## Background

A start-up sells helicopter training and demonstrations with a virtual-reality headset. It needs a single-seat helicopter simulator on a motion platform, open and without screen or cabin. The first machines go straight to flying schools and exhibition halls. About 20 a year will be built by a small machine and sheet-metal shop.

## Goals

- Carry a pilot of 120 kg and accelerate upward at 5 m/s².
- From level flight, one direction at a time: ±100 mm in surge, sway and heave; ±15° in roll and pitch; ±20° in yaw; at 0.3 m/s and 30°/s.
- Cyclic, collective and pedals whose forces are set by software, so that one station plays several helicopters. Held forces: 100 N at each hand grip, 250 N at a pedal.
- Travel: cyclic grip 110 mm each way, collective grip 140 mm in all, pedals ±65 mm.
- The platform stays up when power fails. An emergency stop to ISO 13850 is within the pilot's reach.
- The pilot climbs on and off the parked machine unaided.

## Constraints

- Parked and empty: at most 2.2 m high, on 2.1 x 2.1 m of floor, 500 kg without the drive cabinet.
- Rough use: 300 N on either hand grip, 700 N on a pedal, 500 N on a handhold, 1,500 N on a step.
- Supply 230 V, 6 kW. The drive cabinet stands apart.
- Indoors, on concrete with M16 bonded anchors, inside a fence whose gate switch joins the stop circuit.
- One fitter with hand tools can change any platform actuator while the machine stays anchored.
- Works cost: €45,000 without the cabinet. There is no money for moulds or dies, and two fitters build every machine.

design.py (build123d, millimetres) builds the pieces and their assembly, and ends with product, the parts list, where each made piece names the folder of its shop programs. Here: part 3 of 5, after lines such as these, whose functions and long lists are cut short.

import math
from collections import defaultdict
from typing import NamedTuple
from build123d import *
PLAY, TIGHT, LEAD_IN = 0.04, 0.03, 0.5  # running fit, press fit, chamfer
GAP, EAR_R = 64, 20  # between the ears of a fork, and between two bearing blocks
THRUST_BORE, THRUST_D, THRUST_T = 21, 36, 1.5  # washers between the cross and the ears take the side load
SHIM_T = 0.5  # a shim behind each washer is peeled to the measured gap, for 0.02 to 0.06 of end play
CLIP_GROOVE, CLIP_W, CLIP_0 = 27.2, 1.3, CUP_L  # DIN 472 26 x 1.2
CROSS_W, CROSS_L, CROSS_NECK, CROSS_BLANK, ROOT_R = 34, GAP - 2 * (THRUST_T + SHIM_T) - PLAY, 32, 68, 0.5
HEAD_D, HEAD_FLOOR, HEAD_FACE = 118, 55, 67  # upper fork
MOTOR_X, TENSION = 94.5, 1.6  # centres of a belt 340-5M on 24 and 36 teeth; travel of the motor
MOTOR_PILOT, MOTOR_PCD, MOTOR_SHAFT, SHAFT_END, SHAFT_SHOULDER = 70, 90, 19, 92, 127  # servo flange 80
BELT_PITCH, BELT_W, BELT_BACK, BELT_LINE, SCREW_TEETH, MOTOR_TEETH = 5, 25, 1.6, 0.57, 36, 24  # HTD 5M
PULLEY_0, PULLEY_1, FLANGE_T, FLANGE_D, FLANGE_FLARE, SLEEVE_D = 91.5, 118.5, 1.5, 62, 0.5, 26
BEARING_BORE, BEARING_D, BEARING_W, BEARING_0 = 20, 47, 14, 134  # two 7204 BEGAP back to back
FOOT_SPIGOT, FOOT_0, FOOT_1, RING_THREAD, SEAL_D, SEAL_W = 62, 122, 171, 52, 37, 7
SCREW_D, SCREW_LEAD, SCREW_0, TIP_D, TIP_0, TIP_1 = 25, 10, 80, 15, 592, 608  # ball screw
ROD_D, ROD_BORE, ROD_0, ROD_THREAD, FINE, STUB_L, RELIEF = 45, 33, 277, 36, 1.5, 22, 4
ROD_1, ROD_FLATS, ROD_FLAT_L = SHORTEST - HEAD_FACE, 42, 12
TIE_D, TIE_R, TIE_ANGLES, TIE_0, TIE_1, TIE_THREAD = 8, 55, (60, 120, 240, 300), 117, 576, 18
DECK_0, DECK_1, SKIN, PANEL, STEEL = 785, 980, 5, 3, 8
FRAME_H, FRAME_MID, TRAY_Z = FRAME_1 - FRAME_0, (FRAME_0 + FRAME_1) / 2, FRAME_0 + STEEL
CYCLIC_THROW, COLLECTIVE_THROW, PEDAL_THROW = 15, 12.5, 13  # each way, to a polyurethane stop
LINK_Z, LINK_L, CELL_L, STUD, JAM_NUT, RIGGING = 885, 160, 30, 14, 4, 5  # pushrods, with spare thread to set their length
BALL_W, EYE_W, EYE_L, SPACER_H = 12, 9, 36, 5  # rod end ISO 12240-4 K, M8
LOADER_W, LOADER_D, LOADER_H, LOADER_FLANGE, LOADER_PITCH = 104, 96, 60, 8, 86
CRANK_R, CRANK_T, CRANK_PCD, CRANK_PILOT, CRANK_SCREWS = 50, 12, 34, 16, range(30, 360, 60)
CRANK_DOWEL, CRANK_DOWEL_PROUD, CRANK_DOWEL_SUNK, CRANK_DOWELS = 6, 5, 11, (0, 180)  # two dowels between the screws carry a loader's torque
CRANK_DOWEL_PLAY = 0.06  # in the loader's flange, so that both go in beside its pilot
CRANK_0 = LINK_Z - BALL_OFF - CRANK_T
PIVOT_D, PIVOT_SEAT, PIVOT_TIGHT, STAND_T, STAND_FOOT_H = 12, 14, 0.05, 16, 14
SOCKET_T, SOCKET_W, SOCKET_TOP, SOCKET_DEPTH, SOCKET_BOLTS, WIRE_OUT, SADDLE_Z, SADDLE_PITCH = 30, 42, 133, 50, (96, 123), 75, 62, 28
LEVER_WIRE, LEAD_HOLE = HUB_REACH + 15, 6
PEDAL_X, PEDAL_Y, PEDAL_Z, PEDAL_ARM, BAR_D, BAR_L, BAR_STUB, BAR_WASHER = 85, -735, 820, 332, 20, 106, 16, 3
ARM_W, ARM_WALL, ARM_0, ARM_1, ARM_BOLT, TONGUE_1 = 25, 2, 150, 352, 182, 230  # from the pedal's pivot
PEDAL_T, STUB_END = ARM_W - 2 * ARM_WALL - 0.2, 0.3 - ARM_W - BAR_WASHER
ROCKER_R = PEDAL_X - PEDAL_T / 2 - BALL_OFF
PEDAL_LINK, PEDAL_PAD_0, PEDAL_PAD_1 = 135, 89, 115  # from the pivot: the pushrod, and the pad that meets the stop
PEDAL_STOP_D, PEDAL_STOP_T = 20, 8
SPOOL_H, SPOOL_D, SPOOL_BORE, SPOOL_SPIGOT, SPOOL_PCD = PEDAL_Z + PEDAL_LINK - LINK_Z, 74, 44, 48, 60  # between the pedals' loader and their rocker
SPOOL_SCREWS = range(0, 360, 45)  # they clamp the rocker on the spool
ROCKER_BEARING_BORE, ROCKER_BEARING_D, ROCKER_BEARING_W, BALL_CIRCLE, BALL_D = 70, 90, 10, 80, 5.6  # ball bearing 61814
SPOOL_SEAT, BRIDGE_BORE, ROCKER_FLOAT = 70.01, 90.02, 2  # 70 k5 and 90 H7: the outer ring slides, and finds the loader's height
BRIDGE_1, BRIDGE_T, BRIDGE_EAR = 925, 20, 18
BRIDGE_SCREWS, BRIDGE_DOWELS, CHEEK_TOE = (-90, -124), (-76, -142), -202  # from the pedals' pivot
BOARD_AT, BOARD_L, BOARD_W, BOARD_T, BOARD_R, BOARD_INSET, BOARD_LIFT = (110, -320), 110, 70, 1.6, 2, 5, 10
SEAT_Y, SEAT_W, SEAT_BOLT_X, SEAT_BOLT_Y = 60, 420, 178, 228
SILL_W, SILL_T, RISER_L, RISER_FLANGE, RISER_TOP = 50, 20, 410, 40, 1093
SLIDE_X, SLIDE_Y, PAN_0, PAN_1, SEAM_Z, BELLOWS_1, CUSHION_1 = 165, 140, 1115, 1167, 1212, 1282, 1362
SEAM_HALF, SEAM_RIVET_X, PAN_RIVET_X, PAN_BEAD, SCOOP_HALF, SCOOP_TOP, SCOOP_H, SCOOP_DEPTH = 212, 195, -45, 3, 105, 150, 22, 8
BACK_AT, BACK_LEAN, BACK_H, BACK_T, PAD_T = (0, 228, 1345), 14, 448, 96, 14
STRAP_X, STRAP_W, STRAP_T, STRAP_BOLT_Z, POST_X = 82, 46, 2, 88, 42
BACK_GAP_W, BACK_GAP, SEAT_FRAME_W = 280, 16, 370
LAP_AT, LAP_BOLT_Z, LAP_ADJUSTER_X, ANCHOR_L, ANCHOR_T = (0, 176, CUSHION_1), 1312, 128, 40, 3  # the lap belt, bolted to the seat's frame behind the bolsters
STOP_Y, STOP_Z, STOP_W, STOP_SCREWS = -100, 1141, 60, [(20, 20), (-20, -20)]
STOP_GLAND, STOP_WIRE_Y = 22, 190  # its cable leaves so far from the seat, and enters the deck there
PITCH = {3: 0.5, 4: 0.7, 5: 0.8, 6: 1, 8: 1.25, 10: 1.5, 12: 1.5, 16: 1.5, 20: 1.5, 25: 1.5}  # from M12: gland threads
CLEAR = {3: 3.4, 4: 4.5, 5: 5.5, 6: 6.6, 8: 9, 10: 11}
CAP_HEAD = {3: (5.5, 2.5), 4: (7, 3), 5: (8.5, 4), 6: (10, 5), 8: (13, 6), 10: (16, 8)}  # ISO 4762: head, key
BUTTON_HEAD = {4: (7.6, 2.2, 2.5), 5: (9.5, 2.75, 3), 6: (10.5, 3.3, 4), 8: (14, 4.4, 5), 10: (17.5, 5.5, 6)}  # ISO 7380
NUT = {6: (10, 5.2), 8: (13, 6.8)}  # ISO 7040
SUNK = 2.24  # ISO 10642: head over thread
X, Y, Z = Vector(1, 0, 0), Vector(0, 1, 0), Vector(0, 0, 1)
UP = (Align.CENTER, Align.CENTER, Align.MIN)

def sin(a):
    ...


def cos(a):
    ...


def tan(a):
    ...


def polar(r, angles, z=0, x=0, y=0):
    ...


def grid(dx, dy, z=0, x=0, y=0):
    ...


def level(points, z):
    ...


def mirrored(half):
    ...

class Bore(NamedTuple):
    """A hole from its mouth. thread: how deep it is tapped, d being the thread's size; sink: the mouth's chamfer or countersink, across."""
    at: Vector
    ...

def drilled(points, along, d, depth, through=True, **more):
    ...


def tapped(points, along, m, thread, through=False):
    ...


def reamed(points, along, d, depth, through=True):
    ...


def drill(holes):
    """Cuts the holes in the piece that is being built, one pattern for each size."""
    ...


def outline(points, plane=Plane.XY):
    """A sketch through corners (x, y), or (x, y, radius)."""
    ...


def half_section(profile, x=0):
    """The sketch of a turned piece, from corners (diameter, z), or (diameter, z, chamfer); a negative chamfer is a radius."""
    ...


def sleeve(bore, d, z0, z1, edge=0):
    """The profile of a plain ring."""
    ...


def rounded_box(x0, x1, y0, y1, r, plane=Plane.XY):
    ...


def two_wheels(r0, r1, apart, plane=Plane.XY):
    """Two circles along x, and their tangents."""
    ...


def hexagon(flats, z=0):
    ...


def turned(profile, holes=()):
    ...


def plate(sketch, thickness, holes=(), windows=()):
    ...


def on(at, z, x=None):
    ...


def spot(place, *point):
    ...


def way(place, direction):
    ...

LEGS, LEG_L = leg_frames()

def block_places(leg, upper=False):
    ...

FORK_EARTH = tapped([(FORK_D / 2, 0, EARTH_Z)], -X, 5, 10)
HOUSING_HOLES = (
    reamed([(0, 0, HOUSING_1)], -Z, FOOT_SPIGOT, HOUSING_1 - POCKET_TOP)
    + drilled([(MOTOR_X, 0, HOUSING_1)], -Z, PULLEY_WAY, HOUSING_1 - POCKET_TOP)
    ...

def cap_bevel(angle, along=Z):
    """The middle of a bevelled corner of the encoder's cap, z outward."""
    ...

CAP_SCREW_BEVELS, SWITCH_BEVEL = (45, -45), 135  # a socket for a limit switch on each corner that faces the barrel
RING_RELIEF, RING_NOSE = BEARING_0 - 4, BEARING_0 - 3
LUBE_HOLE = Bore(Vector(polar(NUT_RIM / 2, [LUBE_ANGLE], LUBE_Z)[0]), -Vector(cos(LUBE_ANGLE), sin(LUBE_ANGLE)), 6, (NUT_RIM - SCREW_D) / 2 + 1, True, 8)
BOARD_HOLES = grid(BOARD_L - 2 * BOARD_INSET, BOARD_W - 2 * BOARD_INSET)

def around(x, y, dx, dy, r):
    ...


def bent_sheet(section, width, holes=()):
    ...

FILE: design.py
def make_grommet(wall):
    """Its flange lies on z = 0, its sleeve below."""
    return turned([(4.6, -wall - 0.6), (LEAD_HOLE + 0.2, -wall - 0.6, 0.3), (LEAD_HOLE + 0.2, 0), (9, 0), (9, 1, 0.3), (4.6, 1)])


def pedal_lever_outline():
    """The pad on its front stands upright when it meets the stop."""
    half, proud = PEDAL_T / 2, (PEDAL_PAD_1 - PEDAL_PAD_0) * tan(PEDAL_THROW)
    with BuildSketch(mode=Mode.PRIVATE) as sketch:
        add(outline([(half, 0), (half, TONGUE_1, -2), (-half, TONGUE_1, -2), (-half, PEDAL_PAD_1, 10), (-half - proud, PEDAL_PAD_0, 3), (-half, PEDAL_PAD_0 - 20, 10), (-half, 0)]))
        Circle(18)
        fillet(sketch.vertices().filter_by_position(Axis.Y, 1, 18), 10)
    return sketch.sketch


PEDAL_LEVER_HOLES = (reamed([(0, 0, PEDAL_T)], -Z, PIVOT_D - TIGHT, PEDAL_T) + drilled([(0, ARM_BOLT, PEDAL_T)], -Z, 6.2, PEDAL_T)
                     + tapped([(0, PEDAL_LINK, PEDAL_T)], -Z, 8, PEDAL_T, True))
PEDAL_ARM_HOLES = drilled([(ARM_W / 2, 0, ARM_BOLT)], -X, 6.2, ARM_W) + reamed([(ARM_W / 2, 0, PEDAL_ARM)], -X, BAR_STUB, ARM_W)
PEDAL_BAR = [(0, STUB_END), (BAR_STUB - PLAY, STUB_END, 0.3), (BAR_STUB - PLAY, 0, -ROOT_R), (BAR_D, 0), (BAR_D, BAR_L, 1.5), (0, BAR_L)]
PEDAL_BAR_HOLES = tapped([(0, 0, STUB_END)], Z, 6, 14)


def make_pedal_lever():
    return plate(pedal_lever_outline(), PEDAL_T, PEDAL_LEVER_HOLES)


def make_pedal_arm():
    """Square tube, pushed over the lever's tongue."""
    with BuildPart() as piece:
        with BuildSketch(Plane.XY.offset(ARM_0)):
            Rectangle(ARM_W, ARM_W)
            offset(amount=-ARM_WALL, mode=Mode.SUBTRACT)
        extrude(amount=ARM_1 - ARM_0)
        drill(PEDAL_ARM_HOLES)
    return piece.part


def make_arm_plug():
    grip = ARM_W - 2 * ARM_WALL + 0.5
    with BuildPart() as piece:
        extrude(around(0, 0, ARM_W, ARM_W, 2), 3)
        chamfer(piece.edges().group_by(Axis.Z)[-1], 1.5)
        extrude(around(0, 0, grip, grip, 2), -10)
    return piece.part


def make_pedal_bar():
    return turned(PEDAL_BAR, PEDAL_BAR_HOLES)


def crank_holes(pilot, screws, pins):
    return (reamed([(0, 0, CRANK_T)], -Z, pilot, CRANK_T) + drilled(level(screws, CRANK_T), -Z, CLEAR[5], CRANK_T)
            + tapped([(x, 0, CRANK_T) for x in pins], -Z, 8, CRANK_T, True))


OUTPUT_SCREWS, ROCKER_SCREWS = polar(CRANK_PCD / 2, CRANK_SCREWS), polar(SPOOL_PCD / 2, SPOOL_SCREWS)
OUTPUT_DOWELS = polar(CRANK_PCD / 2, CRANK_DOWELS)
CRANK_HOLES = crank_holes(CRANK_PILOT, OUTPUT_SCREWS, [CRANK_R]) + reamed(level(OUTPUT_DOWELS, CRANK_T), -Z, CRANK_DOWEL - TIGHT, CRANK_T)
ROCKER_HOLES = crank_holes(SPOOL_SPIGOT, ROCKER_SCREWS, [-ROCKER_R, ROCKER_R])


def crank_outline():
    return two_wheels(24, 11, CRANK_R)


def rocker_outline():
    hub, eye = SPOOL_D / 2 + 1, 11
    lean = math.degrees(math.asin((hub - eye) / ROCKER_R))
    return outline([corner for s in (1, -1) for corner in ((s * hub / sin(lean), 0, eye), (0, s * hub / cos(lean), hub))])


def make_crank():
    return plate(crank_outline(), CRANK_T, CRANK_HOLES)


def make_pedal_rocker():
    """One pushrod at each end: the pedals move against each other."""
    return plate(rocker_outline(), CRANK_T, ROCKER_HOLES)


SPOOL_SHOULDER = BRIDGE_1 - ROCKER_FLOAT - ROCKER_BEARING_W - CRANK_0
SPOOL = [(CRANK_PILOT, 0, LEAD_IN), (SPOOL_D, 0, LEAD_IN), (SPOOL_D, SPOOL_SHOULDER), (SPOOL_SEAT, SPOOL_SHOULDER), (SPOOL_SEAT, SPOOL_H, LEAD_IN),
         (SPOOL_SPIGOT - PLAY, SPOOL_H), (SPOOL_SPIGOT - PLAY, SPOOL_H + 5, LEAD_IN), (SPOOL_BORE, SPOOL_H + 5), (SPOOL_BORE, CRANK_T), (CRANK_PILOT, CRANK_T)]
SPOOL_HOLES = drilled(OUTPUT_SCREWS, Z, CLEAR[5], CRANK_T) + reamed(OUTPUT_DOWELS, Z, CRANK_DOWEL - TIGHT, CRANK_T) + tapped(level(ROCKER_SCREWS, SPOOL_H), -Z, 5, 10)
SPACER_BORE, SPACER_0, SPACER_1 = ROCKER_BEARING_BORE + 0.2, SPOOL_SHOULDER + ROCKER_BEARING_W, SPOOL_H - PLAY
SPOOL_SPACER = [(SPACER_BORE, SPACER_0, 0.3), (SPOOL_D, SPACER_0, 0.3), (SPOOL_D, SPACER_1), (SPACER_BORE, SPACER_1)]
BRIDGE_HALF = PEDAL_X - PEDAL_T / 2 - 1 - STAND_T
BRIDGE_REAR = LINK_L - PEDAL_T / 2 * cos(PEDAL_THROW) - PEDAL_PAD_1 * sin(PEDAL_THROW) - PEDAL_STOP_T  # from the rocker's axis
BRIDGE = mirrored([(BRIDGE_HALF, -ROCKER_BEARING_D / 2 - 8, 30), (BRIDGE_HALF, BRIDGE_REAR - BRIDGE_EAR, 5.5), (PEDAL_X + 12, BRIDGE_REAR - BRIDGE_EAR, 2), (PEDAL_X + 12, BRIDGE_REAR, 2)])
PEDAL_STOPS = tapped(mirrored([(PEDAL_X, BRIDGE_REAR, BRIDGE_T / 2)]), -Y, 8, BRIDGE_EAR, True)
BRIDGE_SEAT = reamed([(0, 0, BRIDGE_T)], -Z, BRIDGE_BORE, BRIDGE_T)


def bridge_side(s, along):
    return [(s * BRIDGE_HALF, LINK_L + y, BRIDGE_T / 2) for y in along]


BRIDGE_HOLES = PEDAL_STOPS + [hole for s in (1, -1) for hole in tapped(bridge_side(s, BRIDGE_SCREWS), X * -s, 8, 16) + reamed(bridge_side(s, BRIDGE_DOWELS), X * -s, 6 - TIGHT, 9, False)]


def make_rocker_spool():
    return turned(SPOOL, SPOOL_HOLES)


def make_rocker_inner_ring():
    with BuildPart() as piece:
        add(make_ring(ROCKER_BEARING_BORE, BALL_CIRCLE, ROCKER_BEARING_W, 0.6))
        with Locations((0, 0, ROCKER_BEARING_W / 2)):
            Torus(BALL_CIRCLE / 2, BALL_D / 2)
    return piece.part


def make_rocker_outer_ring():
    with BuildPart() as piece:
        add(make_ring(BALL_CIRCLE + PLAY, ROCKER_BEARING_D, ROCKER_BEARING_W, 0.6))
        with Locations((0, 0, ROCKER_BEARING_W / 2)):
            Torus(BALL_CIRCLE / 2, (BALL_D + PLAY) / 2, mode=Mode.SUBTRACT)
    return piece.part


def make_spool_spacer():
    """Under the rocker: it keeps the bearing's inner ring on its shoulder."""
    return turned(SPOOL_SPACER)


def make_pedal_bridge():
    """Between the two cheeks: its bearing takes the push of both feet off the loader, and each ear stops a pedal."""
    return plate(outline(BRIDGE), BRIDGE_T, BRIDGE_HOLES + BRIDGE_SEAT)


def make_pedal_stop():
    return turned([(0, -STUD), (8, -STUD), (8, 0), (PEDAL_STOP_D, 0), (PEDAL_STOP_D, PEDAL_STOP_T, -1), (0, PEDAL_STOP_T)])


OUTPUT_TOP = CRANK_0 - TRAY_Z
LOADER_PLUG = (-LOADER_D / 2 - 10, 0, 45)


def output_profile(room=0):
    return [(0, 34 - room), (60 + room, 34 - room), (60 + room, 48 + room), (48 + room, 48 + room), (48 + room, OUTPUT_TOP), (0, OUTPUT_TOP)]


def make_loader_case():
    with BuildPart() as piece:
        extrude(around(0, 0, LOADER_W, LOADER_W, 9), LOADER_FLANGE)
        revolve(half_section(sleeve(0, LOADER_D, 0, LOADER_H, 3)), Axis.Z)
        with Locations(Plane(LOADER_PLUG, z_dir=X)):
            Cylinder(8, 14, align=UP)
        revolve(half_section(output_profile(0.06)), Axis.Z, mode=Mode.SUBTRACT)
        drill(drilled(grid(LOADER_PITCH, LOADER_PITCH), Z, CLEAR[6], LOADER_FLANGE))
    return piece.part

OUTPUT_HOLES = tapped(level(OUTPUT_SCREWS, OUTPUT_TOP), -Z, 5, 10) + reamed(level(OUTPUT_DOWELS, OUTPUT_TOP), -Z, CRANK_DOWEL + CRANK_DOWEL_PLAY, CRANK_DOWEL_PROUD + 2, False)


def make_loader_output():
    with BuildPart() as piece:
        revolve(half_section(output_profile()), Axis.Z)
        revolve(half_section(sleeve(0, CRANK_PILOT - PLAY, OUTPUT_TOP - 2, OUTPUT_TOP + 6, LEAD_IN)), Axis.Z)
        drill(OUTPUT_HOLES)
    return piece.part


BALL_SPACER = [(8.1, 0), (20, 0), (20, 1.5), (11, SPACER_H), (8.1, SPACER_H)]
PUSHROD_L = LINK_L - 2 * EYE_L - CELL_L - 3 * JAM_NUT - RIGGING
PUSHROD_END = PUSHROD_L + RIGGING + STUD
PUSHROD = [(0, 0), (14, 0, LEAD_IN), (14, PUSHROD_L, LEAD_IN), (6.2, PUSHROD_L), (6.2, PUSHROD_L + 2.5), (8, PUSHROD_L + 2.5), (8, PUSHROD_END, 0.8), (0, PUSHROD_END)]
PUSHROD_HOLES = tapped([(0, 0, 0)], Z, 8, STUD)
EYE_HOLES = tapped([(EYE_L, 0, 0)], -X, 8, 16)


def make_pushrod():
    return turned(PUSHROD, PUSHROD_HOLES)


def make_ball_spacer():
    """Spreads the bolt's bending over the lever's face."""
    return turned(BALL_SPACER)


def make_load_cell():
    return turned([(0, -STUD), (8, -STUD), (8, 0), (20, 0, 2), (20, CELL_L, 2), (8, CELL_L), (8, CELL_L + STUD), (0, CELL_L + STUD)])


def make_rod_end():
    """The eye lies about z, the shank along x."""
    with BuildPart() as piece:
        Cylinder(12, EYE_W)
        with Locations(Plane((10, 0, 0), z_dir=X)):
            Cone(3.9, 6.5, 8, align=UP)
        with Locations(Plane((18, 0, 0), z_dir=X)):
            Cylinder(6.5, EYE_L - 18, align=UP)
        Sphere(8 + PLAY, mode=Mode.SUBTRACT)
        drill(EYE_HOLES)
    return piece.part


def make_rod_end_ball():
    with BuildPart() as piece:
        Sphere(8)
        Cylinder(9, BALL_W, mode=Mode.INTERSECT)
        Hole(4.05)
    return piece.part


def make_saddle():
    with BuildPart() as piece:
        extrude(around(0, 0, SADDLE_PITCH + 12, 12, 3), 2)
        extrude(rounded_box(-5, 5, 0, 7, 2, Plane.XZ), 6, both=True)
        extrude(rounded_box(-2.5, 2.5, -3, 5, 2, Plane.XZ), 6, both=True, mode=Mode.SUBTRACT)
        drill(drilled(polar(SADDLE_PITCH / 2, (0, 180)), Z, CLEAR[5], 2))
    return piece.part


def make_amplifier_board():
    return plate(around(0, 0, BOARD_L, BOARD_W, BOARD_R), BOARD_T, drilled(BOARD_HOLES, Z, 3.2, BOARD_T))


def make_standoff():
    with BuildPart() as piece:
        extrude(hexagon(5.5), BOARD_LIFT)
        with Locations((0, 0, -6)):
            Cylinder(1.5, 6, align=UP)
        drill(drilled([(0, 0, BOARD_LIFT)], -Z, 3, 7))
    return piece.part


def make_distributor():
    with BuildPart() as piece:
        extrude(around(0, 0, LOADER_W, LOADER_W, 9), LOADER_FLANGE)
        extrude(around(0, 0, LOADER_W - 8, 66, 4), LOADER_H)
        drill(drilled(grid(LOADER_PITCH, LOADER_PITCH), Z, CLEAR[6], LOADER_FLANGE))
    return piece.part


# ================================================================ seat
RISER_H = RISER_TOP - DECK_1 - SILL_T
RISER = mirrored([(-RISER_L / 2 - RISER_FLANGE, 0), (PANEL - RISER_L / 2, 0), (PANEL - RISER_L / 2, RISER_H - PANEL)])
RISER_HOLES = drilled(grid(2 * SEAT_BOLT_X, 2 * SEAT_BOLT_Y) + grid(2 * SLIDE_X, 2 * SLIDE_Y, RISER_H - PANEL), Z, CLEAR[8], PANEL)
SILL_HOLES = drilled([(s * SEAT_BOLT_X, 0, SILL_T / 2) for s in (1, -1)], -Z, CLEAR[8], SILL_T)
SLIDE_HOLES = tapped(grid(2 * SLIDE_X, 2 * SLIDE_Y, RISER_TOP), Z, 8, 16)
SEAM_RIVETS = drilled(mirrored([(SEAM_RIVET_X, -SEAM_HALF, SEAM_Z)]), Y, 4, 14, False)
PAN_RIVET = drilled([(PAN_RIVET_X, SCOOP_DEPTH - SEAT_W / 2, PAN_1 - SCOOP_H / 2)], Y, 4, 14, False)
STOP_HOLES = tapped([(-SEAT_W / 2, STOP_Y - SEAT_Y + y, STOP_Z + x) for x, y in STOP_SCREWS], X, 4, 10)
STRAP_HOLES = tapped([(s * STRAP_X, BACK_T + 4, STRAP_BOLT_Z) for s in (1, -1)], -Y, 10, 18)
LAP_HOLES = [Bore(Vector(s * SEAT_FRAME_W / 2, LAP_AT[1], LAP_BOLT_Z), X * -s, 10, 20, True, 20) for s in (1, -1)]


def make_seat_sill():
    with BuildPart() as piece:
        Box(SEAT_W, SILL_W, SILL_T)
        drill(SILL_HOLES)
    return piece.part


def make_seat_riser():
    return bent_sheet(RISER, SEAT_W, RISER_HOLES)


def make_seat_pan():
    """The suspension's lower pan with its rolled front edge, on two latched slides with their release bar."""
    half = SEAT_W / 2
    with BuildPart() as piece:
        extrude(rounded_box(-half, half, -half, half, 10, Plane.XY.offset(PAN_0)), PAN_1 - PAN_0)
        extrude(outline(mirrored([(SCOOP_HALF, PAN_1 - SCOOP_H, 20), (SCOOP_TOP, PAN_1 + 1)]), Plane.XZ.offset(half)), SCOOP_DEPTH, dir=Y, mode=Mode.SUBTRACT)
        with BuildLine(Plane.XZ.offset(half)) as rim:
            high = PAN_1 - PAN_BEAD - 1
            FilletPolyline(*mirrored([(half - 12, high), (SCOOP_TOP, high), (SCOOP_HALF, high - SCOOP_H)]), radius=24)
        with BuildSketch(Plane(rim.line @ 0, z_dir=rim.line % 0)):
            Circle(PAN_BEAD)
        sweep(path=rim.line)
        with Locations(*[(s * SLIDE_X, 0, RISER_TOP) for s in (1, -1)]):
            Box(44, RISER_L - 20, PAN_0 - RISER_TOP, align=UP)
        with BuildLine() as bar:
            FilletPolyline(*mirrored([(SLIDE_X - 24, 30 - half, PAN_0 - 10), (SLIDE_X - 24, -20 - half, PAN_0 - 10), (SLIDE_X - 44, -42 - half, RISER_TOP - 22)]), radius=12)
        with BuildSketch(Plane(bar.line @ 0, z_dir=bar.line % 0)):
            Circle(7)
        sweep(path=bar.line)
        drill(SLIDE_HOLES + STOP_HOLES + PAN_RIVET)
    return piece.part


def make_seat_bellows():
    rows = ((PAN_1, 200), (SEAM_Z - 4, 204), (SEAM_Z, SEAM_HALF), (SEAM_Z + 4, 202), (BELLOWS_1 - 30, 203), (BELLOWS_1, 202))
    with BuildPart() as piece:
        loft([rounded_box(-w, w, -w, w, 14, Plane.XY.offset(z)) for z, w in rows], ruled=True)
        drill(SEAM_RIVETS)
    return piece.part


def make_seat_rivet():
    return turned([(0, -14), (4, -14), (4, 0), (10, 0), (10, 2.5, -2), (0, 2.5)])


def soft_section(points, plane):
    with BuildSketch(plane, mode=Mode.PRIVATE) as sketch:
        with BuildLine():
            Spline(*points, periodic=True)
        make_face()
    return sketch.sketch


BOLSTER = [(186, 1266), (208, 1280), (226, 1325), (238, 1370), (222, 1391), (194, 1391), (166, 1368), (152, 1325), (156, 1284)]
BOLSTER_ROWS = ((-165, 0.55), (-158, 0.78), (-140, 0.94), (-100, 1), (0, 1), (100, 0.95), (135, 0.8), (150, 0.55))  # y, size


def make_seat_cushion():
    with BuildPart() as piece:
        with Locations((0, 22, BELLOWS_1 - 10)):
            Box(304, 388, CUSHION_1 - BELLOWS_1 + 10, align=UP)
        fillet(piece.edges(), 18)
        for s in (1, -1):
            loft([soft_section([(s * (185 + (x - 188) * f), 1322 + (z - 1322) * f) for x, z in BOLSTER], Plane.XZ.offset(-y)) for y, f in BOLSTER_ROWS])
        with Locations((0, SEAT_Y + 20, BELLOWS_1)):
            Box(SEAT_FRAME_W, 400, 22, align=UP)  # frame
        with Locations(*[hole.at + hole.along * hole.depth / 2 for hole in LAP_HOLES]):
            Box(LAP_HOLES[0].depth, STRAP_W, ANCHOR_L)  # its lugs for the lap belt
        drill(LAP_HOLES)
        with Locations((0, SEAT_Y, PAN_1)):
            Box(408, 408, BELLOWS_1 - PAN_1, align=UP, mode=Mode.SUBTRACT)
        with Locations(BACK * Pos(0, 30, -46)):
            Box(360, 50, 46, align=UP)  # recliner
    return piece.part


BACK = Pos(*BACK_AT) * Rot(-BACK_LEAN, 0, 0)
# z, half width, how far the bolsters stand forward, how far front and rear draw in at the top
BACK_ROWS = ((0, 205, 22, 0), (40, 232, 50, 0), (105, 248, 76, 0), (180, 238, 70, 0), (260, 220, 50, 0), (340, 201, 28, 0),
             (395, 188, 14, 0), (424, 178, 6, 2), (440, 160, 1, 11), (BACK_H, 128, 0, 27))


def back_section(z, half, forward, drawn):
    flat = min(112, half * 0.58)
    side = [(flat / 2, drawn), (flat, drawn - forward * 0.08), (flat * 0.55 + half * 0.45, drawn - forward * 0.75), (half * 0.9, drawn - forward * 0.9),
            (half, BACK_T * 0.4 - forward * 0.7), (half * 0.86, BACK_T - drawn - 14), (flat, BACK_T - drawn - 1)]
    return soft_section([(0, drawn), *side, (0, BACK_T - drawn), *[(-x, y) for x, y in reversed(side)]], Plane.XY.offset(z))


def make_seat_back():
    """Bolstered shell with a lumbar and a shoulder pad; y = 0 is the hollow that they lie in."""
    with BuildPart() as piece:
        for z0, w0, z1, w1 in ((34, 132, 260, 121), (263, 121, 374, 110)):
            extrude(outline(mirrored([(w0, z0, 10), (w1, z1, 10)]), Plane.XZ.offset(PAD_T)), PAD_T + 20, dir=Y)
        fillet(piece.edges().group_by(Axis.Y)[0], 7)
        loft([back_section(*row) for row in BACK_ROWS])
        with Locations(BACK.inverse() * Pos(0, BACK_AT[1], CUSHION_1 + BACK_GAP)):
            Box(BACK_GAP_W, 3 * BACK_T, BACK_T, align=(Align.CENTER, Align.CENTER, Align.MAX), mode=Mode.SUBTRACT)
        extrude(rounded_box(-115, 115, STRAP_BOLT_Z - 25, STRAP_BOLT_Z + 25, 8, Plane.XZ.offset(-BACK_T - 4)), 30, dir=-Y)  # harness bar
        drill(STRAP_HOLES + drilled([(s * POST_X, BACK_T / 2, BACK_H) for s in (1, -1)], -Z, 10, 60))
    return piece.part


HEADREST_0 = BACK_H + 14
HEADREST_ROWS = ((0, 118, 28), (5, 128, 40), (16, 132, 48), (40, 133, 51), (80, 126, 47), (115, 115, 39), (134, 107, 29), (142, 94, 14))  # z, half width, half depth


def make_headrest():
    with BuildPart() as piece:
        loft([rounded_box(-w, w, 34 - d, 34 + d, d * 0.8, Plane.XY.offset(HEADREST_0 + z)) for z, w, d in HEADREST_ROWS])
        with Locations(*[(s * POST_X, BACK_T / 2, BACK_H - 60) for s in (1, -1)]):
            Cylinder(5, 90, align=UP)
    return piece.part


STRAP_Y = -PAD_T - 0.5
ADJUSTER_Z, LAP_Z = 282, 15


def make_harness():
    """Two shoulder straps from the bar behind the back are sewn to the lap belt."""
    def shoulder(t):
        return [(STRAP_Y - t, LAP_Z), (STRAP_Y - t, BACK_H + 2 + t, 36 + t), (BACK_T + 4 + t, BACK_H + 2 + t, 30 + t), (BACK_T + 4 + t, STRAP_BOLT_Z - ANCHOR_L / 2)]

    def lap(t):
        return mirrored([(SEAT_FRAME_W / 2 + t, LAP_BOLT_Z - CUSHION_1 - ANCHOR_L / 2), (SEAT_FRAME_W / 2 + t, t, 28 + t)])
    on_cushion = BACK.inverse() * Pos(*LAP_AT)
    with BuildPart() as piece:
        extrude(outline(lap(0) + lap(STRAP_T)[::-1], Plane(on_cushion * Plane.XZ.location)), STRAP_W / 2, both=True)
        for s in (1, -1):
            with Locations(on_cushion * Pos(s * STRAP_X, 0, 0)):
                Box(STRAP_W, spot(BACK, 0, STRAP_Y, LAP_Z).Y + 1 - LAP_AT[1], STRAP_T, align=(Align.CENTER, Align.MIN, Align.MIN))
            extrude(outline(shoulder(0) + shoulder(STRAP_T)[::-1], Plane.YZ.offset(s * STRAP_X)), STRAP_W / 2, both=True)
            with Locations((s * STRAP_X, STRAP_Y - 1.5 * STRAP_T, ADJUSTER_Z - 110)):
                Box(STRAP_W, STRAP_T, 90, align=UP)  # loose end under the adjuster
                Box(STRAP_W, 3 * STRAP_T, 16, align=UP)  # its hem
            with Locations((s * STRAP_X, STRAP_Y - 1.5 * STRAP_T, ADJUSTER_Z + 20)):
                Box(STRAP_W, STRAP_T, 36, align=UP)  # stitched fold above it
        drill([Bore(h.at, Y, CLEAR[10], STRAP_T) for h in STRAP_HOLES])
        drill([Bore(spot(BACK.inverse(), h.at), -h.along, CLEAR[10], STRAP_T) for h in LAP_HOLES])
    return piece.part


def make_strap_anchor():
    """The steel eye that is sewn to each of the four ends"""
    return plate(around(0, 0, STRAP_W, ANCHOR_L, 6), ANCHOR_T, drilled([(0, 0, 0)], Z, CLEAR[10], ANCHOR_T))


def make_adjuster():
    return plate(around(0, 0, STRAP_W + 12, 36, 4), 3, windows=[around(0, y, STRAP_W + 2, 10, 2) for y in (-8, 8)])


def make_buckle():
    return turned([(0, 0), (44, 0), (44, 5, 1), (22, 5), (22, 12, 2), (0, 12)])


STOP_BOX_H, STOP_LID_H = 40, 14
STOP_ENTRY = tapped([(-STOP_W / 2, 0, STOP_GLAND)], X, 12, 3, True)


def make_stop_box():
    with BuildPart() as piece:
        extrude(around(0, 0, STOP_W, STOP_W, 5), STOP_BOX_H)
        with BuildSketch(Plane.XY.offset(3)):
            RectangleRounded(STOP_W - 6, STOP_W - 6, 3)
        extrude(amount=STOP_BOX_H, mode=Mode.SUBTRACT)
        drill(drilled(STOP_SCREWS, Z, CLEAR[4], 3) + STOP_ENTRY)
    return piece.part


def make_stop_lid():
    """With the collar and the contact block; the button's hole is the standard 22."""
    with BuildPart() as piece:
        extrude(around(0, 0, STOP_W, STOP_W, 5), STOP_LID_H)
        fillet(piece.edges().group_by(Axis.Z)[-1], 3)
        revolve(half_section(sleeve(0, 30, -26, STOP_LID_H + 12, 1)), Axis.Z)
        drill(drilled([(0, 0, STOP_LID_H + 12)], -Z, 22, 12) + drilled(STOP_SCREWS, Z, CLEAR[4], STOP_LID_H))
    return piece.part


def make_stop_button():
    return turned([(0, 0), (22, 0), (22, 14), (28, 16), (30, 30), (40, 32), (40, 41, -3), (0, 41)])


# ================================================================ screws, nuts and pins
def screw(d, length, head, key, top):
    with BuildPart() as piece:
        revolve(half_section([(0, -length), (d, -length, d / 10), *head, (0, top)]), Axis.Z)
        extrude(hexagon(key, top), -0.4 * d, mode=Mode.SUBTRACT)
    return piece.part


def make_cap_screw(d, length):
    head, key = CAP_HEAD[d]
    return screw(d, length, [(d, 0), (head, 0), (head, d, d / 10)], key, d)


def make_button_screw(d, length):
    head, high, key = BUTTON_HEAD[d]
    with BuildPart() as piece:
        with BuildSketch(Plane.XZ):
            with BuildLine():
                rim, crown = (head / 2, 0.2 * high), (0.65 * key, high)
                Polyline(crown, (0, high), (0, -length), (0.4 * d, -length), (d / 2, d / 10 - length), (d / 2, 0), (head / 2, 0), rim)
                RadiusArc(crown, rim, 0.8 * head)
            make_face()
        revolve(axis=Axis.Z)
        extrude(hexagon(key, high), -0.4 * d, mode=Mode.SUBTRACT)
    return piece.part


def make_sunk_screw(d, length):
    return screw(d, length, [(d, -(SUNK - 1) * d / 2), (SUNK * d, 0)], BUTTON_HEAD[d][2], 0)


def nut(d, high):
    with BuildPart() as piece:
        extrude(hexagon(NUT[d][0]), high)
        revolve(half_section([(d, 0), (NUT[d][0] * 1.16, 0, d / 10), (NUT[d][0] * 1.16, high, d / 10), (d, high)]), Axis.Z, mode=Mode.INTERSECT)
    return piece.part


def make_lock_nut(d):
    flats, high = NUT[d]
    with BuildPart() as piece:
        add(nut(d, high))
        revolve(half_section([(d, high), (0.94 * flats, high), (0.94 * flats, high + 0.3 * d, 0.11 * d), (d, high + 0.3 * d)]), Axis.Z)
    return piece.part


def make_thin_nut(d):
    return nut(d, d / 2)


def make_dowel(d, length):
    return turned(sleeve(0, d, 0, length, d / 10))


def make_ring(bore, d, width, edge=0):
    return turned(sleeve(bore, d, 0, width, edge))


# ================================================================ what each piece is
def made(material, finish, *names):
    return {name: {"folder": name.lower().replace(" ", "_"), "material": material, "finish": finish} for name in names}


def bought(name, material, finish, grams, **more):
    return {"bought": name, "material": material, "finish": finish, "grams": grams, **more}


def thread(male, d, pitch, z0, z1):
    return {"male": male, "d": d, "pitch": pitch, "from": (0, 0, z0), "to": (0, 0, z1)}


def threads(holes):
    return [{"male": False, "d": h.d, "pitch": PITCH[h.d], "from": h.at, "to": h.at + h.along * h.thread} for h in holes if h.thread]


ALU, ALU_SHEET, MILD, S355, C45, ALLOY, CASE_STEEL = ("aluminium 6061-T6", "aluminium 5052-H32", "mild steel S235", "structural steel S355", "steel C45",
                                                     "alloy steel 42CrMo4", "case-hardening steel 16MnCr5")
BLACK, ANODISED, CLOTH = "#17181a paint", "#1c1c1f anodised", "#2d2d2f fabric"
MOTOR = "brushless servo motor 230 V 1 kW 3000 rpm, 3.2 N m rated 9.5 peak, flange 80, with 24 V 6 N m brake and absolute encoder"
BALL_SCREW, THRUST_BEARING = "ball screw 25 x 10 with flange nut DIN 69051, ends machined", "angular contact ball bearing 7204 BEGAP 20 x 47 x 14, matched for light preload"
LOADER = "geared servo actuator 48 V 240 W 64:1, 48 N m rated 120 peak, with driver and encoder, CAN"
ROCKER_BEARING = "sealed ball bearing 61814-2RS C3 70 x 90 x 10"
ROD_END, SEAT = "rod end M8 female with wide ball", "suspension seat with slides and bolsters"
HARNESS, STOP = "four-point harness with rotary buckle", "emergency stop switch in box, 40 mushroom, two break contacts 24 V 2 A"
CYCLIC_GRIP, COLLECTIVE_HEAD = "helicopter cyclic grip with switches, 12 V, CAN", "helicopter collective head with switches, 12 V, CAN"
PIECES = {
    **made(MILD, "zinc steel", "Corner plate", "Tie beam", "Joint pad"),
    **made(C45, "zinc steel", "Bearing block", "Bearing housing"),
    **made(C45, "nickel", "Collar"),
    **made(C45, "blackened steel", "Clamp ring", "Seal sleeve", "Pushrod", "Striker ring"),
    **made(C45, "chrome", "Piston rod"),
    **made(ALLOY, "nickel", "Lower fork", "Upper fork"),
    **made(ALLOY, "blackened steel", "Ball spacer", "Pivot pin", "Gimbal pin"),
    **made(ALLOY, BLACK, "Pedal bar"),
    **made(CASE_STEEL, "blackened steel", "Cross", "Cross pin"),
    **made("stainless steel 304", "stainless steel", "Tie rod"),
    **made("rubber NBR", "black rubber", "Box gasket"),
    **made("phosphor bronze", "bronze", "Rod bush"),
    **made("acetal (POM)", "white plastic", "Tip bush"),
    **made(ALU, "aluminium", "Belt housing", "Belt cover", "Piston", "Connector box", "Crank", "Pedal rocker", "Gimbal hanger", "Pedal stand", "Gimbal ring", "Pitch lever",
           "Pedal lever", "Pedal cheek", "Pedal bridge", "Rocker spool", "Spool spacer", "Stop gate"),
    **made(ALU, ANODISED, "Barrel", "Seal cap", "Stick socket", "Collective stand", "Collective hub", "Collective guard", "Pedal arm", "Seat sill"),
    **made(MILD, BLACK, "Side rail", "Corner rail", "Rear rail", "Front cross rail", "Middle cross rail", "Rear cross rail", "Post", "Bulkhead", "Pedal tray", "Front tray",
           "Rear tray", "Nose bracket", "Floor bracket", "Front stringer", "Rear stringer", "Tread", "Ladder top", "Ladder back", "Seat riser"),
    **made(S355, BLACK, "Seat plate", "Gimbal plate", "Pole", "Pole foot", "Cyclic stick", "Collective lever"),
    **made(ALU_SHEET, BLACK, "Top plate", "Belly plate", "Pedal hatch", "Front panel", "Side panel", "Right side panel", "Access cover", "Corner panel", "Rear panel"),
    **made("FR4", "green plastic", "Amplifier board"),
    "Floor anchor": bought("bonded floor anchor M16 with nut and washer", "steel", "blackened steel", 120),
    "Power gland": bought("swivel elbow cable gland M16 x 1.5", "brass", "nickel", 65, threads=[thread(True, 16, FINE, 0, -7)]),
    "Feedback gland": bought("swivel elbow cable gland M12 x 1.5", "brass", "nickel", 45, threads=[thread(True, 12, FINE, 0, -7)]),
    "Signal gland": bought("cable gland M12 x 1.5", "brass", "nickel", 14, threads=[thread(True, 12, FINE, 0, -7)]),
    "Loom gland": bought("cable gland M25 x 1.5", "brass", "nickel", 55, threads=[thread(True, 25, FINE, 0, -7)]),
    "Base socket": bought("keyed power panel connector M23, 8 pins, 630 V 28 A, sealed, earth pin bonded to its shell", "brass", "nickel", 60, threads=[thread(True, 20, FINE, 0, -7)]),
    "Feedback socket": bought("keyed signal panel connector M17, 12 pins, sealed", "brass", "nickel", 35, threads=[thread(True, 16, FINE, 0, -7)]),
    "Loom socket": bought("keyed hybrid connector in swivelling surface housing, 2 x 48 V 80 A and 16 signal pins", "zinc", "nickel", 160),
    "Needle cup": bought("closed drawn-cup needle bearing with lip seal BK2018-RS 20 x 26 x 18", "steel", "steel", 24),
    "Cup circlip": bought("circlip DIN 472 26 x 1.2", "spring steel", "blackened steel", 1.6, flexible=True),
    "Thrust washer": bought("PTFE-faced bronze thrust washer 21 x 36 x 1.5", "bronze", "bronze", 8),
    "Cardan shim": bought("laminated shim ring 21 x 36 x 0.5 as peeled, from 0.8 in layers of 0.025", "stainless steel", "stainless steel", 2.6),
    "Angled nipple": bought("grease nipple DIN 71412 C M6", "brass", "brass", 8, threads=[thread(True, 6, 1, 0, -5)]),
    "Earth lug": bought("ring terminal M5 for 6 mm2, angled", "copper", "nickel", 2),
    "Loom clip": bought("twin clip 8 and 16", "PA6", "black plastic", 3),
    "Tip circlip": bought("circlip DIN 471 15 x 1", "spring steel", "blackened steel", 0.8, flexible=True),
    "Motor case": bought(MOTOR, "aluminium", "#1b1b1d paint", 1250),
    "Motor stator": bought(MOTOR, "steel", "copper", 1900),
    "Motor bearing": bought(MOTOR, "steel", "steel", 80),
    "Motor brake": bought(MOTOR, "steel", "zinc steel", 500),
    "Encoder board": bought(MOTOR, "FR4", "green plastic", 12),
    "Encoder cap": bought(MOTOR, "aluminium", "#1b1b1d paint", 200),
    "Encoder screw": bought(MOTOR, "steel", "zinc steel", 1),
    "Motor rotor": bought(MOTOR, "steel", "steel", 1400, threads=threads(tapped([(0, 0, SHAFT_END)], Z, 6, 13))),
    "Power plug": bought("keyed motor plug M23, 8 pins, 630 V 28 A", "zinc", "nickel", 110),
    "Signal plug": bought("keyed feedback plug M17, 12 pins", "zinc", "nickel", 60),
    "Switch plug": bought("keyed angled sensor plug M8, 3 pins", "PA6", "black plastic", 5),
    "Cable clamp": bought("twin cable clamp 10 and 6", "PA6", "black plastic", 4),
    "Belt": bought("toothed belt HTD 340-5M-25", "rubber", "black rubber", 32),
    "Screw pulley": bought("hobbed steel pulley HTD 36-5M-25, bored 20 H7 with keyway", "steel", "blackened steel", 410),
    "Motor pulley": bought("hobbed steel pulley HTD 24-5M-25, bored 19 H7 with keyway", "steel", "blackened steel", 165),
    "Pulley flange": bought("flared guide flange for a pulley 36-5M, bore 20", "steel", "zinc steel", 32),
    "Key": bought("parallel key DIN 6885 A 6 x 6 x 20", "steel", "steel", 5),
    "End washer": bought("large washer 6.6 x 24 x 3", "steel", "zinc steel", 10),
    "Shaft nut": bought("self-locking slotted nut M20 x 1", "steel", "steel", 28, threads=[thread(False, BEARING_BORE, 1, 0, 8)]),
    "Thrust inner ring": bought(THRUST_BEARING, "steel", "steel", 40),
    "Thrust outer ring": bought(THRUST_BEARING, "steel", "steel", 70),
    "Shaft seal": bought("radial shaft seal 26 x 37 x 7 NBR", "rubber NBR", "black rubber", 6),
    "Wiper": bought("rod wiper 45 x 55 x 7 NBR", "rubber NBR", "black rubber", 9),
    "O-ring": {"bought": "ORING 72x2"},
    "Ball screw": bought(BALL_SCREW, "steel", "steel", 1700, threads=[thread(True, BEARING_BORE, 1, SCREW_0, PULLEY_0 + 1)]),
    "Ball nut": bought(BALL_SCREW, "steel", "steel", 370, threads=threads([LUBE_HOLE])),
    "Barrel nipple": bought("grease nipple DIN 71412 A M6, short thread", "brass", "brass", 3, threads=[thread(True, 6, 1, 0, -4)]),
    "Lower buffer": bought("polyurethane buffer ring 36 x 58 x 50, 90 Shore A", "TPU", "#8a2c22 rubber", 98),
    "Upper buffer": bought("polyurethane buffer ring 47 x 66 x 13", "TPU", "#8a2c22 rubber", 26),
    "Guide band": bought("PTFE guide band 5.6 x 1.5, cut from the roll", "PTFE", "#c9b27c plastic", 4.5, flexible=True),
    "Magnet band": bought("rubber magnet band 5 x 3", "rubber", "black rubber", 12),
    "Limit switch": bought("magnetic limit switch 24 V in a clip for a tie rod of 8", "PA6", "black plastic", 5),
    "Grease nipple": bought("grease nipple DIN 71412 A M6", "brass", "brass", 3, threads=[thread(True, 6, 1, 0, -5)]),
    "Breather": bought("sintered breather M5", "brass", "brass", 2, threads=[thread(True, 5, PITCH[5], 0, -4)]),
    "Pole plug": bought("soft tube plug 30", "TPE", "black rubber", 8),
    "Arm plug": bought("soft tube plug 25 x 25", "TPE", "black rubber", 6),
    "Pivot bush": bought("flanged PTFE-lined plain bearing 12 x 14 x 12", "bronze", "bronze", 5),
    "Stop ball": bought("polyurethane buffer ball 30, bored for a pin of 12, 95 Shore A", "TPU", "#8a2c22 rubber", 13),
    "Stop sleeve": bought("polyurethane buffer sleeve 12 x 20 x 30, 95 Shore A", "TPU", "#8a2c22 rubber", 7),
    "Pedal stop": bought("polyurethane buffer 20 x 8 on a steel stud M8, 95 Shore A", "TPU", "#8a2c22 rubber", 12, threads=[thread(True, 8, PITCH[8], 0, -STUD)]),
    "Rocker inner ring": bought(ROCKER_BEARING, "steel", "steel", 60),
    "Rocker outer ring": bought(ROCKER_BEARING, "steel", "steel", 80),
    "Loader case": bought(LOADER, "aluminium", ANODISED, 1100),
    "Loader output": bought(LOADER, "steel", "steel", 400, threads=threads(OUTPUT_HOLES)),
    "Load cell": bought("in-line load cell 5 kN 350 ohm 5 V, M8 studs", "stainless steel", "stainless steel", 70,
                        threads=[thread(True, 8, PITCH[8], 0, -STUD), thread(True, 8, PITCH[8], CELL_L, CELL_L + STUD)]),
    "Rod end": bought(ROD_END, "steel", "zinc steel", 28, threads=threads(EYE_HOLES)),
    "Rod end ball": bought(ROD_END, "steel", "steel", 12),
    "Grommet": bought("push-in rubber grommet 4.6 for a hole of 6", "TPE", "black rubber", 0.1),
    "Deck grommet": bought("long push-in rubber grommet 4.6 for a hole of 6", "TPE", "black rubber", 0.13),
    "Cable saddle": bought("cable saddle 5", "PA6", "black plastic", 2),
    "Standoff": bought("hexagon spacer M3 x 10, male and female", "brass", "brass", 2, threads=[thread(True, 3, PITCH[3], 0, -6), thread(False, 3, PITCH[3], BOARD_LIFT, BOARD_LIFT - 7)]),
    "Distributor": bought("terminal box 48 V 80 A and 12 V 2 A, with plug-in outlets fused at 20 A", "PA6", "grey plastic", 420),
    "Cyclic grip": bought(CYCLIC_GRIP, "PA6", "black plastic", 280),
    "Cyclic trigger": bought(CYCLIC_GRIP, "PA6", "#d5281b plastic", 1),
    "Cyclic green button": bought(CYCLIC_GRIP, "PA6", "#1fae8c plastic", 1),
    "Collective head": bought(COLLECTIVE_HEAD, "PA6", "black plastic", 320),
    "Collective button": bought(COLLECTIVE_HEAD, "PA6", "#d5281b plastic", 1),
    "Collective green button": bought(COLLECTIVE_HEAD, "PA6", "#1fae8c plastic", 1),
    "Seat pan": bought(SEAT, "steel", BLACK, 11000, threads=threads(SLIDE_HOLES + STOP_HOLES)),
    "Seat bellows": bought(SEAT, "steel", "#22232b rubber", 7000),
    "Seat rivet": bought(SEAT, "steel", "zinc steel", 3),
    "Seat cushion": bought(SEAT, "steel", CLOTH, 6000, threads=threads(LAP_HOLES)),
    "Seat back": bought(SEAT, "steel", CLOTH, 7500, threads=threads(STRAP_HOLES)),
    "Headrest": bought("headrest on two posts", "steel", CLOTH, 900),
    "Harness": bought(HARNESS, "fabric", "#45464c fabric", 400),
    "Strap adjuster": bought(HARNESS, "steel", "zinc steel", 26),
    "Strap anchor": bought(HARNESS, "steel", "blackened steel", 40),
    "Buckle": bought(HARNESS, "steel", "blackened steel", 80),
    "Stop box": bought(STOP, "PC", "#d9d9d4 plastic", 45, threads=threads(STOP_ENTRY)),
    "Stop lid": bought(STOP, "PC", "#f2c500 plastic", 80),
    "Stop button": bought(STOP, "PC", "#d5141b plastic", 25),
}
PIECES["Bearing housing"]["threads"] = [thread(False, RING_THREAD, FINE, FOOT_0, RING_RELIEF)]
PIECES["Clamp ring"]["threads"] = [thread(True, RING_THREAD, FINE, FOOT_0, RING_NOSE)]
PIECES["Piston"]["threads"] = [thread(True, ROD_THREAD, FINE, ROD_0 + RELIEF, ROD_0 + STUB_L)]
PIECES["Piston rod"]["threads"] = [thread(False, ROD_THREAD, FINE, z, z + STUB_L + 1) for z in (ROD_0, ROD_1 - STUB_L - 1)]
PIECES["Upper fork"]["threads"] = [thread(True, ROD_THREAD, FINE, HEAD_FACE + RELIEF, HEAD_FACE + STUB_L)]
PIECES["Tie rod"]["threads"] = [thread(True, TIE_D, PITCH[TIE_D], z, z + TIE_THREAD) for z in (TIE_0, TIE_1 - TIE_THREAD)]
PIECES["Belt housing"]["threads"] = threads(HOUSING_HOLES)
PIECES["Pushrod"]["threads"] = [thread(True, 8, PITCH[8], PUSHROD_L + 2.5, PUSHROD_END), *threads(PUSHROD_HOLES)]
# Screws are of class 10.9. Every thread without a locking nut is set with medium locking compound, the earth screws excepted.
STANDARDS = {"Cap screw": "ISO4762", "Button screw": "ISO7380", "Sunk screw": "ISO10642", "Lock nut": "ISO7040", "Thin nut": "ISO4035", "Washer": "ISO7089", "Dowel": "ISO2338"}
BLACK_SCREWS = ("Sunk screw M5x12", "Sunk screw M4x12", "Button screw M4x10", "Button screw M5x16", "Button screw M6x20", "Button screw M8x20")

# ================================================================ places, bodies and order of assembly
PLACES, BODIES = defaultdict(list), defaultdict(list, base=[])
JOINS, JOINTS, LOOPS, COUPLES, STOPS, DRIVES, CABLES = [], [], [], [], [], [], []


def place(piece, body, *places):
    """Notes copies of a piece, and gives their names."""
    names = [f"{piece}-{len(PLACES[piece]) + k + 1}" for k in range(len(places))]
    PLACES[piece] += places
    BODIES[body] += names
    kind, _, size = piece.rpartition(" ")
    if kind in STANDARDS:
        PIECES[piece] = {"bought": f"{STANDARDS[kind]} {size}", "finish": "blackened steel" if piece in BLACK_SCREWS else "zinc steel"}
    return names


def join(how, these, those):
    JOINS.extend([a, b, how] for a, b in zip(these, those * len(these) if len(those) == 1 else those))


class Bench:
    """A group that is built on its own; places and directions are given in its frame."""

    def __init__(self, name, frame=Pos(0, 0, 0)):
        self.name, self.frame, self.steps = name, frame, []

    def lay(self, piece, body, *places):
        return place(piece, body, *[self.frame * p for p in places or [Pos(0, 0, 0)]])

    def step(self, names, *moves, **more):
        moves = [way(self.frame, m) for m in moves]
        how = {"path": moves} if len(moves) > 1 else {"from": moves[0].normalized(), "travel": round(moves[0].length)} if moves else {}
        self.steps.append({"put": names, **how, **more})
        return names

    def put(self, piece, body, places=(), *moves, **more):
        return self.step(self.lay(piece, body, *places), *moves, **more)

    def drive(self, piece, body, points, out, travel=None):
        """Screws, nuts or pins that go in from the way `out`."""
        length = piece.rpartition("x")[2]
        return self.put(piece, body, [on(p, out) for p in points], out * (travel or (int(length) if length.isdigit() else 10) + 10))

    def take(self, group, *moves, **more):
        self.steps.append({"group": group.name, "steps": group.steps})
        self.step(["@" + group.name], *moves, **more)


def joint(name, kind, base, moves, at, axis, **more):
    JOINTS.append({"name": name, "type": kind, "on": base, "moves": moves, "at": at, "axis": axis, **more})


def cable(d, finish, *points):
    CABLES.append({"d": d, "finish": finish, "through": [[body, spot(frame, at), way(frame, Vector(heading).normalized())] for body, frame, at, heading in points]})


def at_z(*heights):
    return [Pos(0, 0, z) for z in heights]


def cardan(bench, fork_name, fork_body, cross_body, block_body, upper):
    """Cross, washers, shims and pin into the fork; washer, shim and bearing block on each free trunnion; then cups and circlips.
    The shims are peeled first: to the fork's gap, and to that between the two blocks, screwed down on their own dowels."""
    centre, outward, shoulder = Z * LEG_L * upper, 1 if upper else -1, GAP / 2 - SHIM_T - THRUST_T
    cross = bench.put("Cross", cross_body, [on(centre, X, Y * -outward)], Z * outward * 60)
    bench.put("Angled nipple", cross_body, [on(centre + Z * outward * CROSS_W / 2, Z * outward, Y * -outward * upper_side(bench.frame))], Z * outward * 20)
    rings = (("Thrust washer", shoulder), ("Cardan shim", shoulder + THRUST_T))
    for ring, seat in rings:
        bench.put(ring, fork_body, [on(centre + Y * s * seat, Y * s) for s in (1, -1)], Z * outward * 60)
    join("press", bench.put("Cross pin", cross_body, [on(centre, Y)], Y * 130), cross)
    seats = [(fork_name, fork_body, Y * s) for s in (1, -1)]
    for s, block in zip((1, -1), block_places(bench.frame, upper)):
        for ring, seat in rings:
            bench.put(ring, block_body, [on(centre + X * s * seat, X * s)], X * s * 40)
        seats.append((bench.step(place("Bearing block", block_body, block), X * s * 40), block_body, X * s))
    for seat, body, out in seats:
        join("press", bench.put("Needle cup", body, [on(centre + out * GAP / 2, out)], out * 40), seat)
        join("snap", bench.put("Cup circlip", body, [on(centre + out * (GAP / 2 + CLIP_0), out)], out * 25), seat)


MM_A_TURN = SCREW_LEAD * MOTOR_TEETH / SCREW_TEETH
MOTOR_RATED, MOTOR_PEAK, MOTOR_RPM, EFFICIENCY = 3.2, 9.5, 3000, 0.87


def upper_side(frame):
    """Which way along a leg's y is up."""
    return math.copysign(1, way(frame, Y).Z)


def fork_lug(frame):
    return on(FORK_EARTH[0].at, X, Y * upper_side(frame))


def switch_plugs(frame):
    """The lower switch's plug, then the upper one's."""
    return [Pos(MOTOR_X, 0, 0) * cap_bevel(s * upper_side(frame) * SWITCH_BEVEL, Z * s) for s in (-1, 1)]
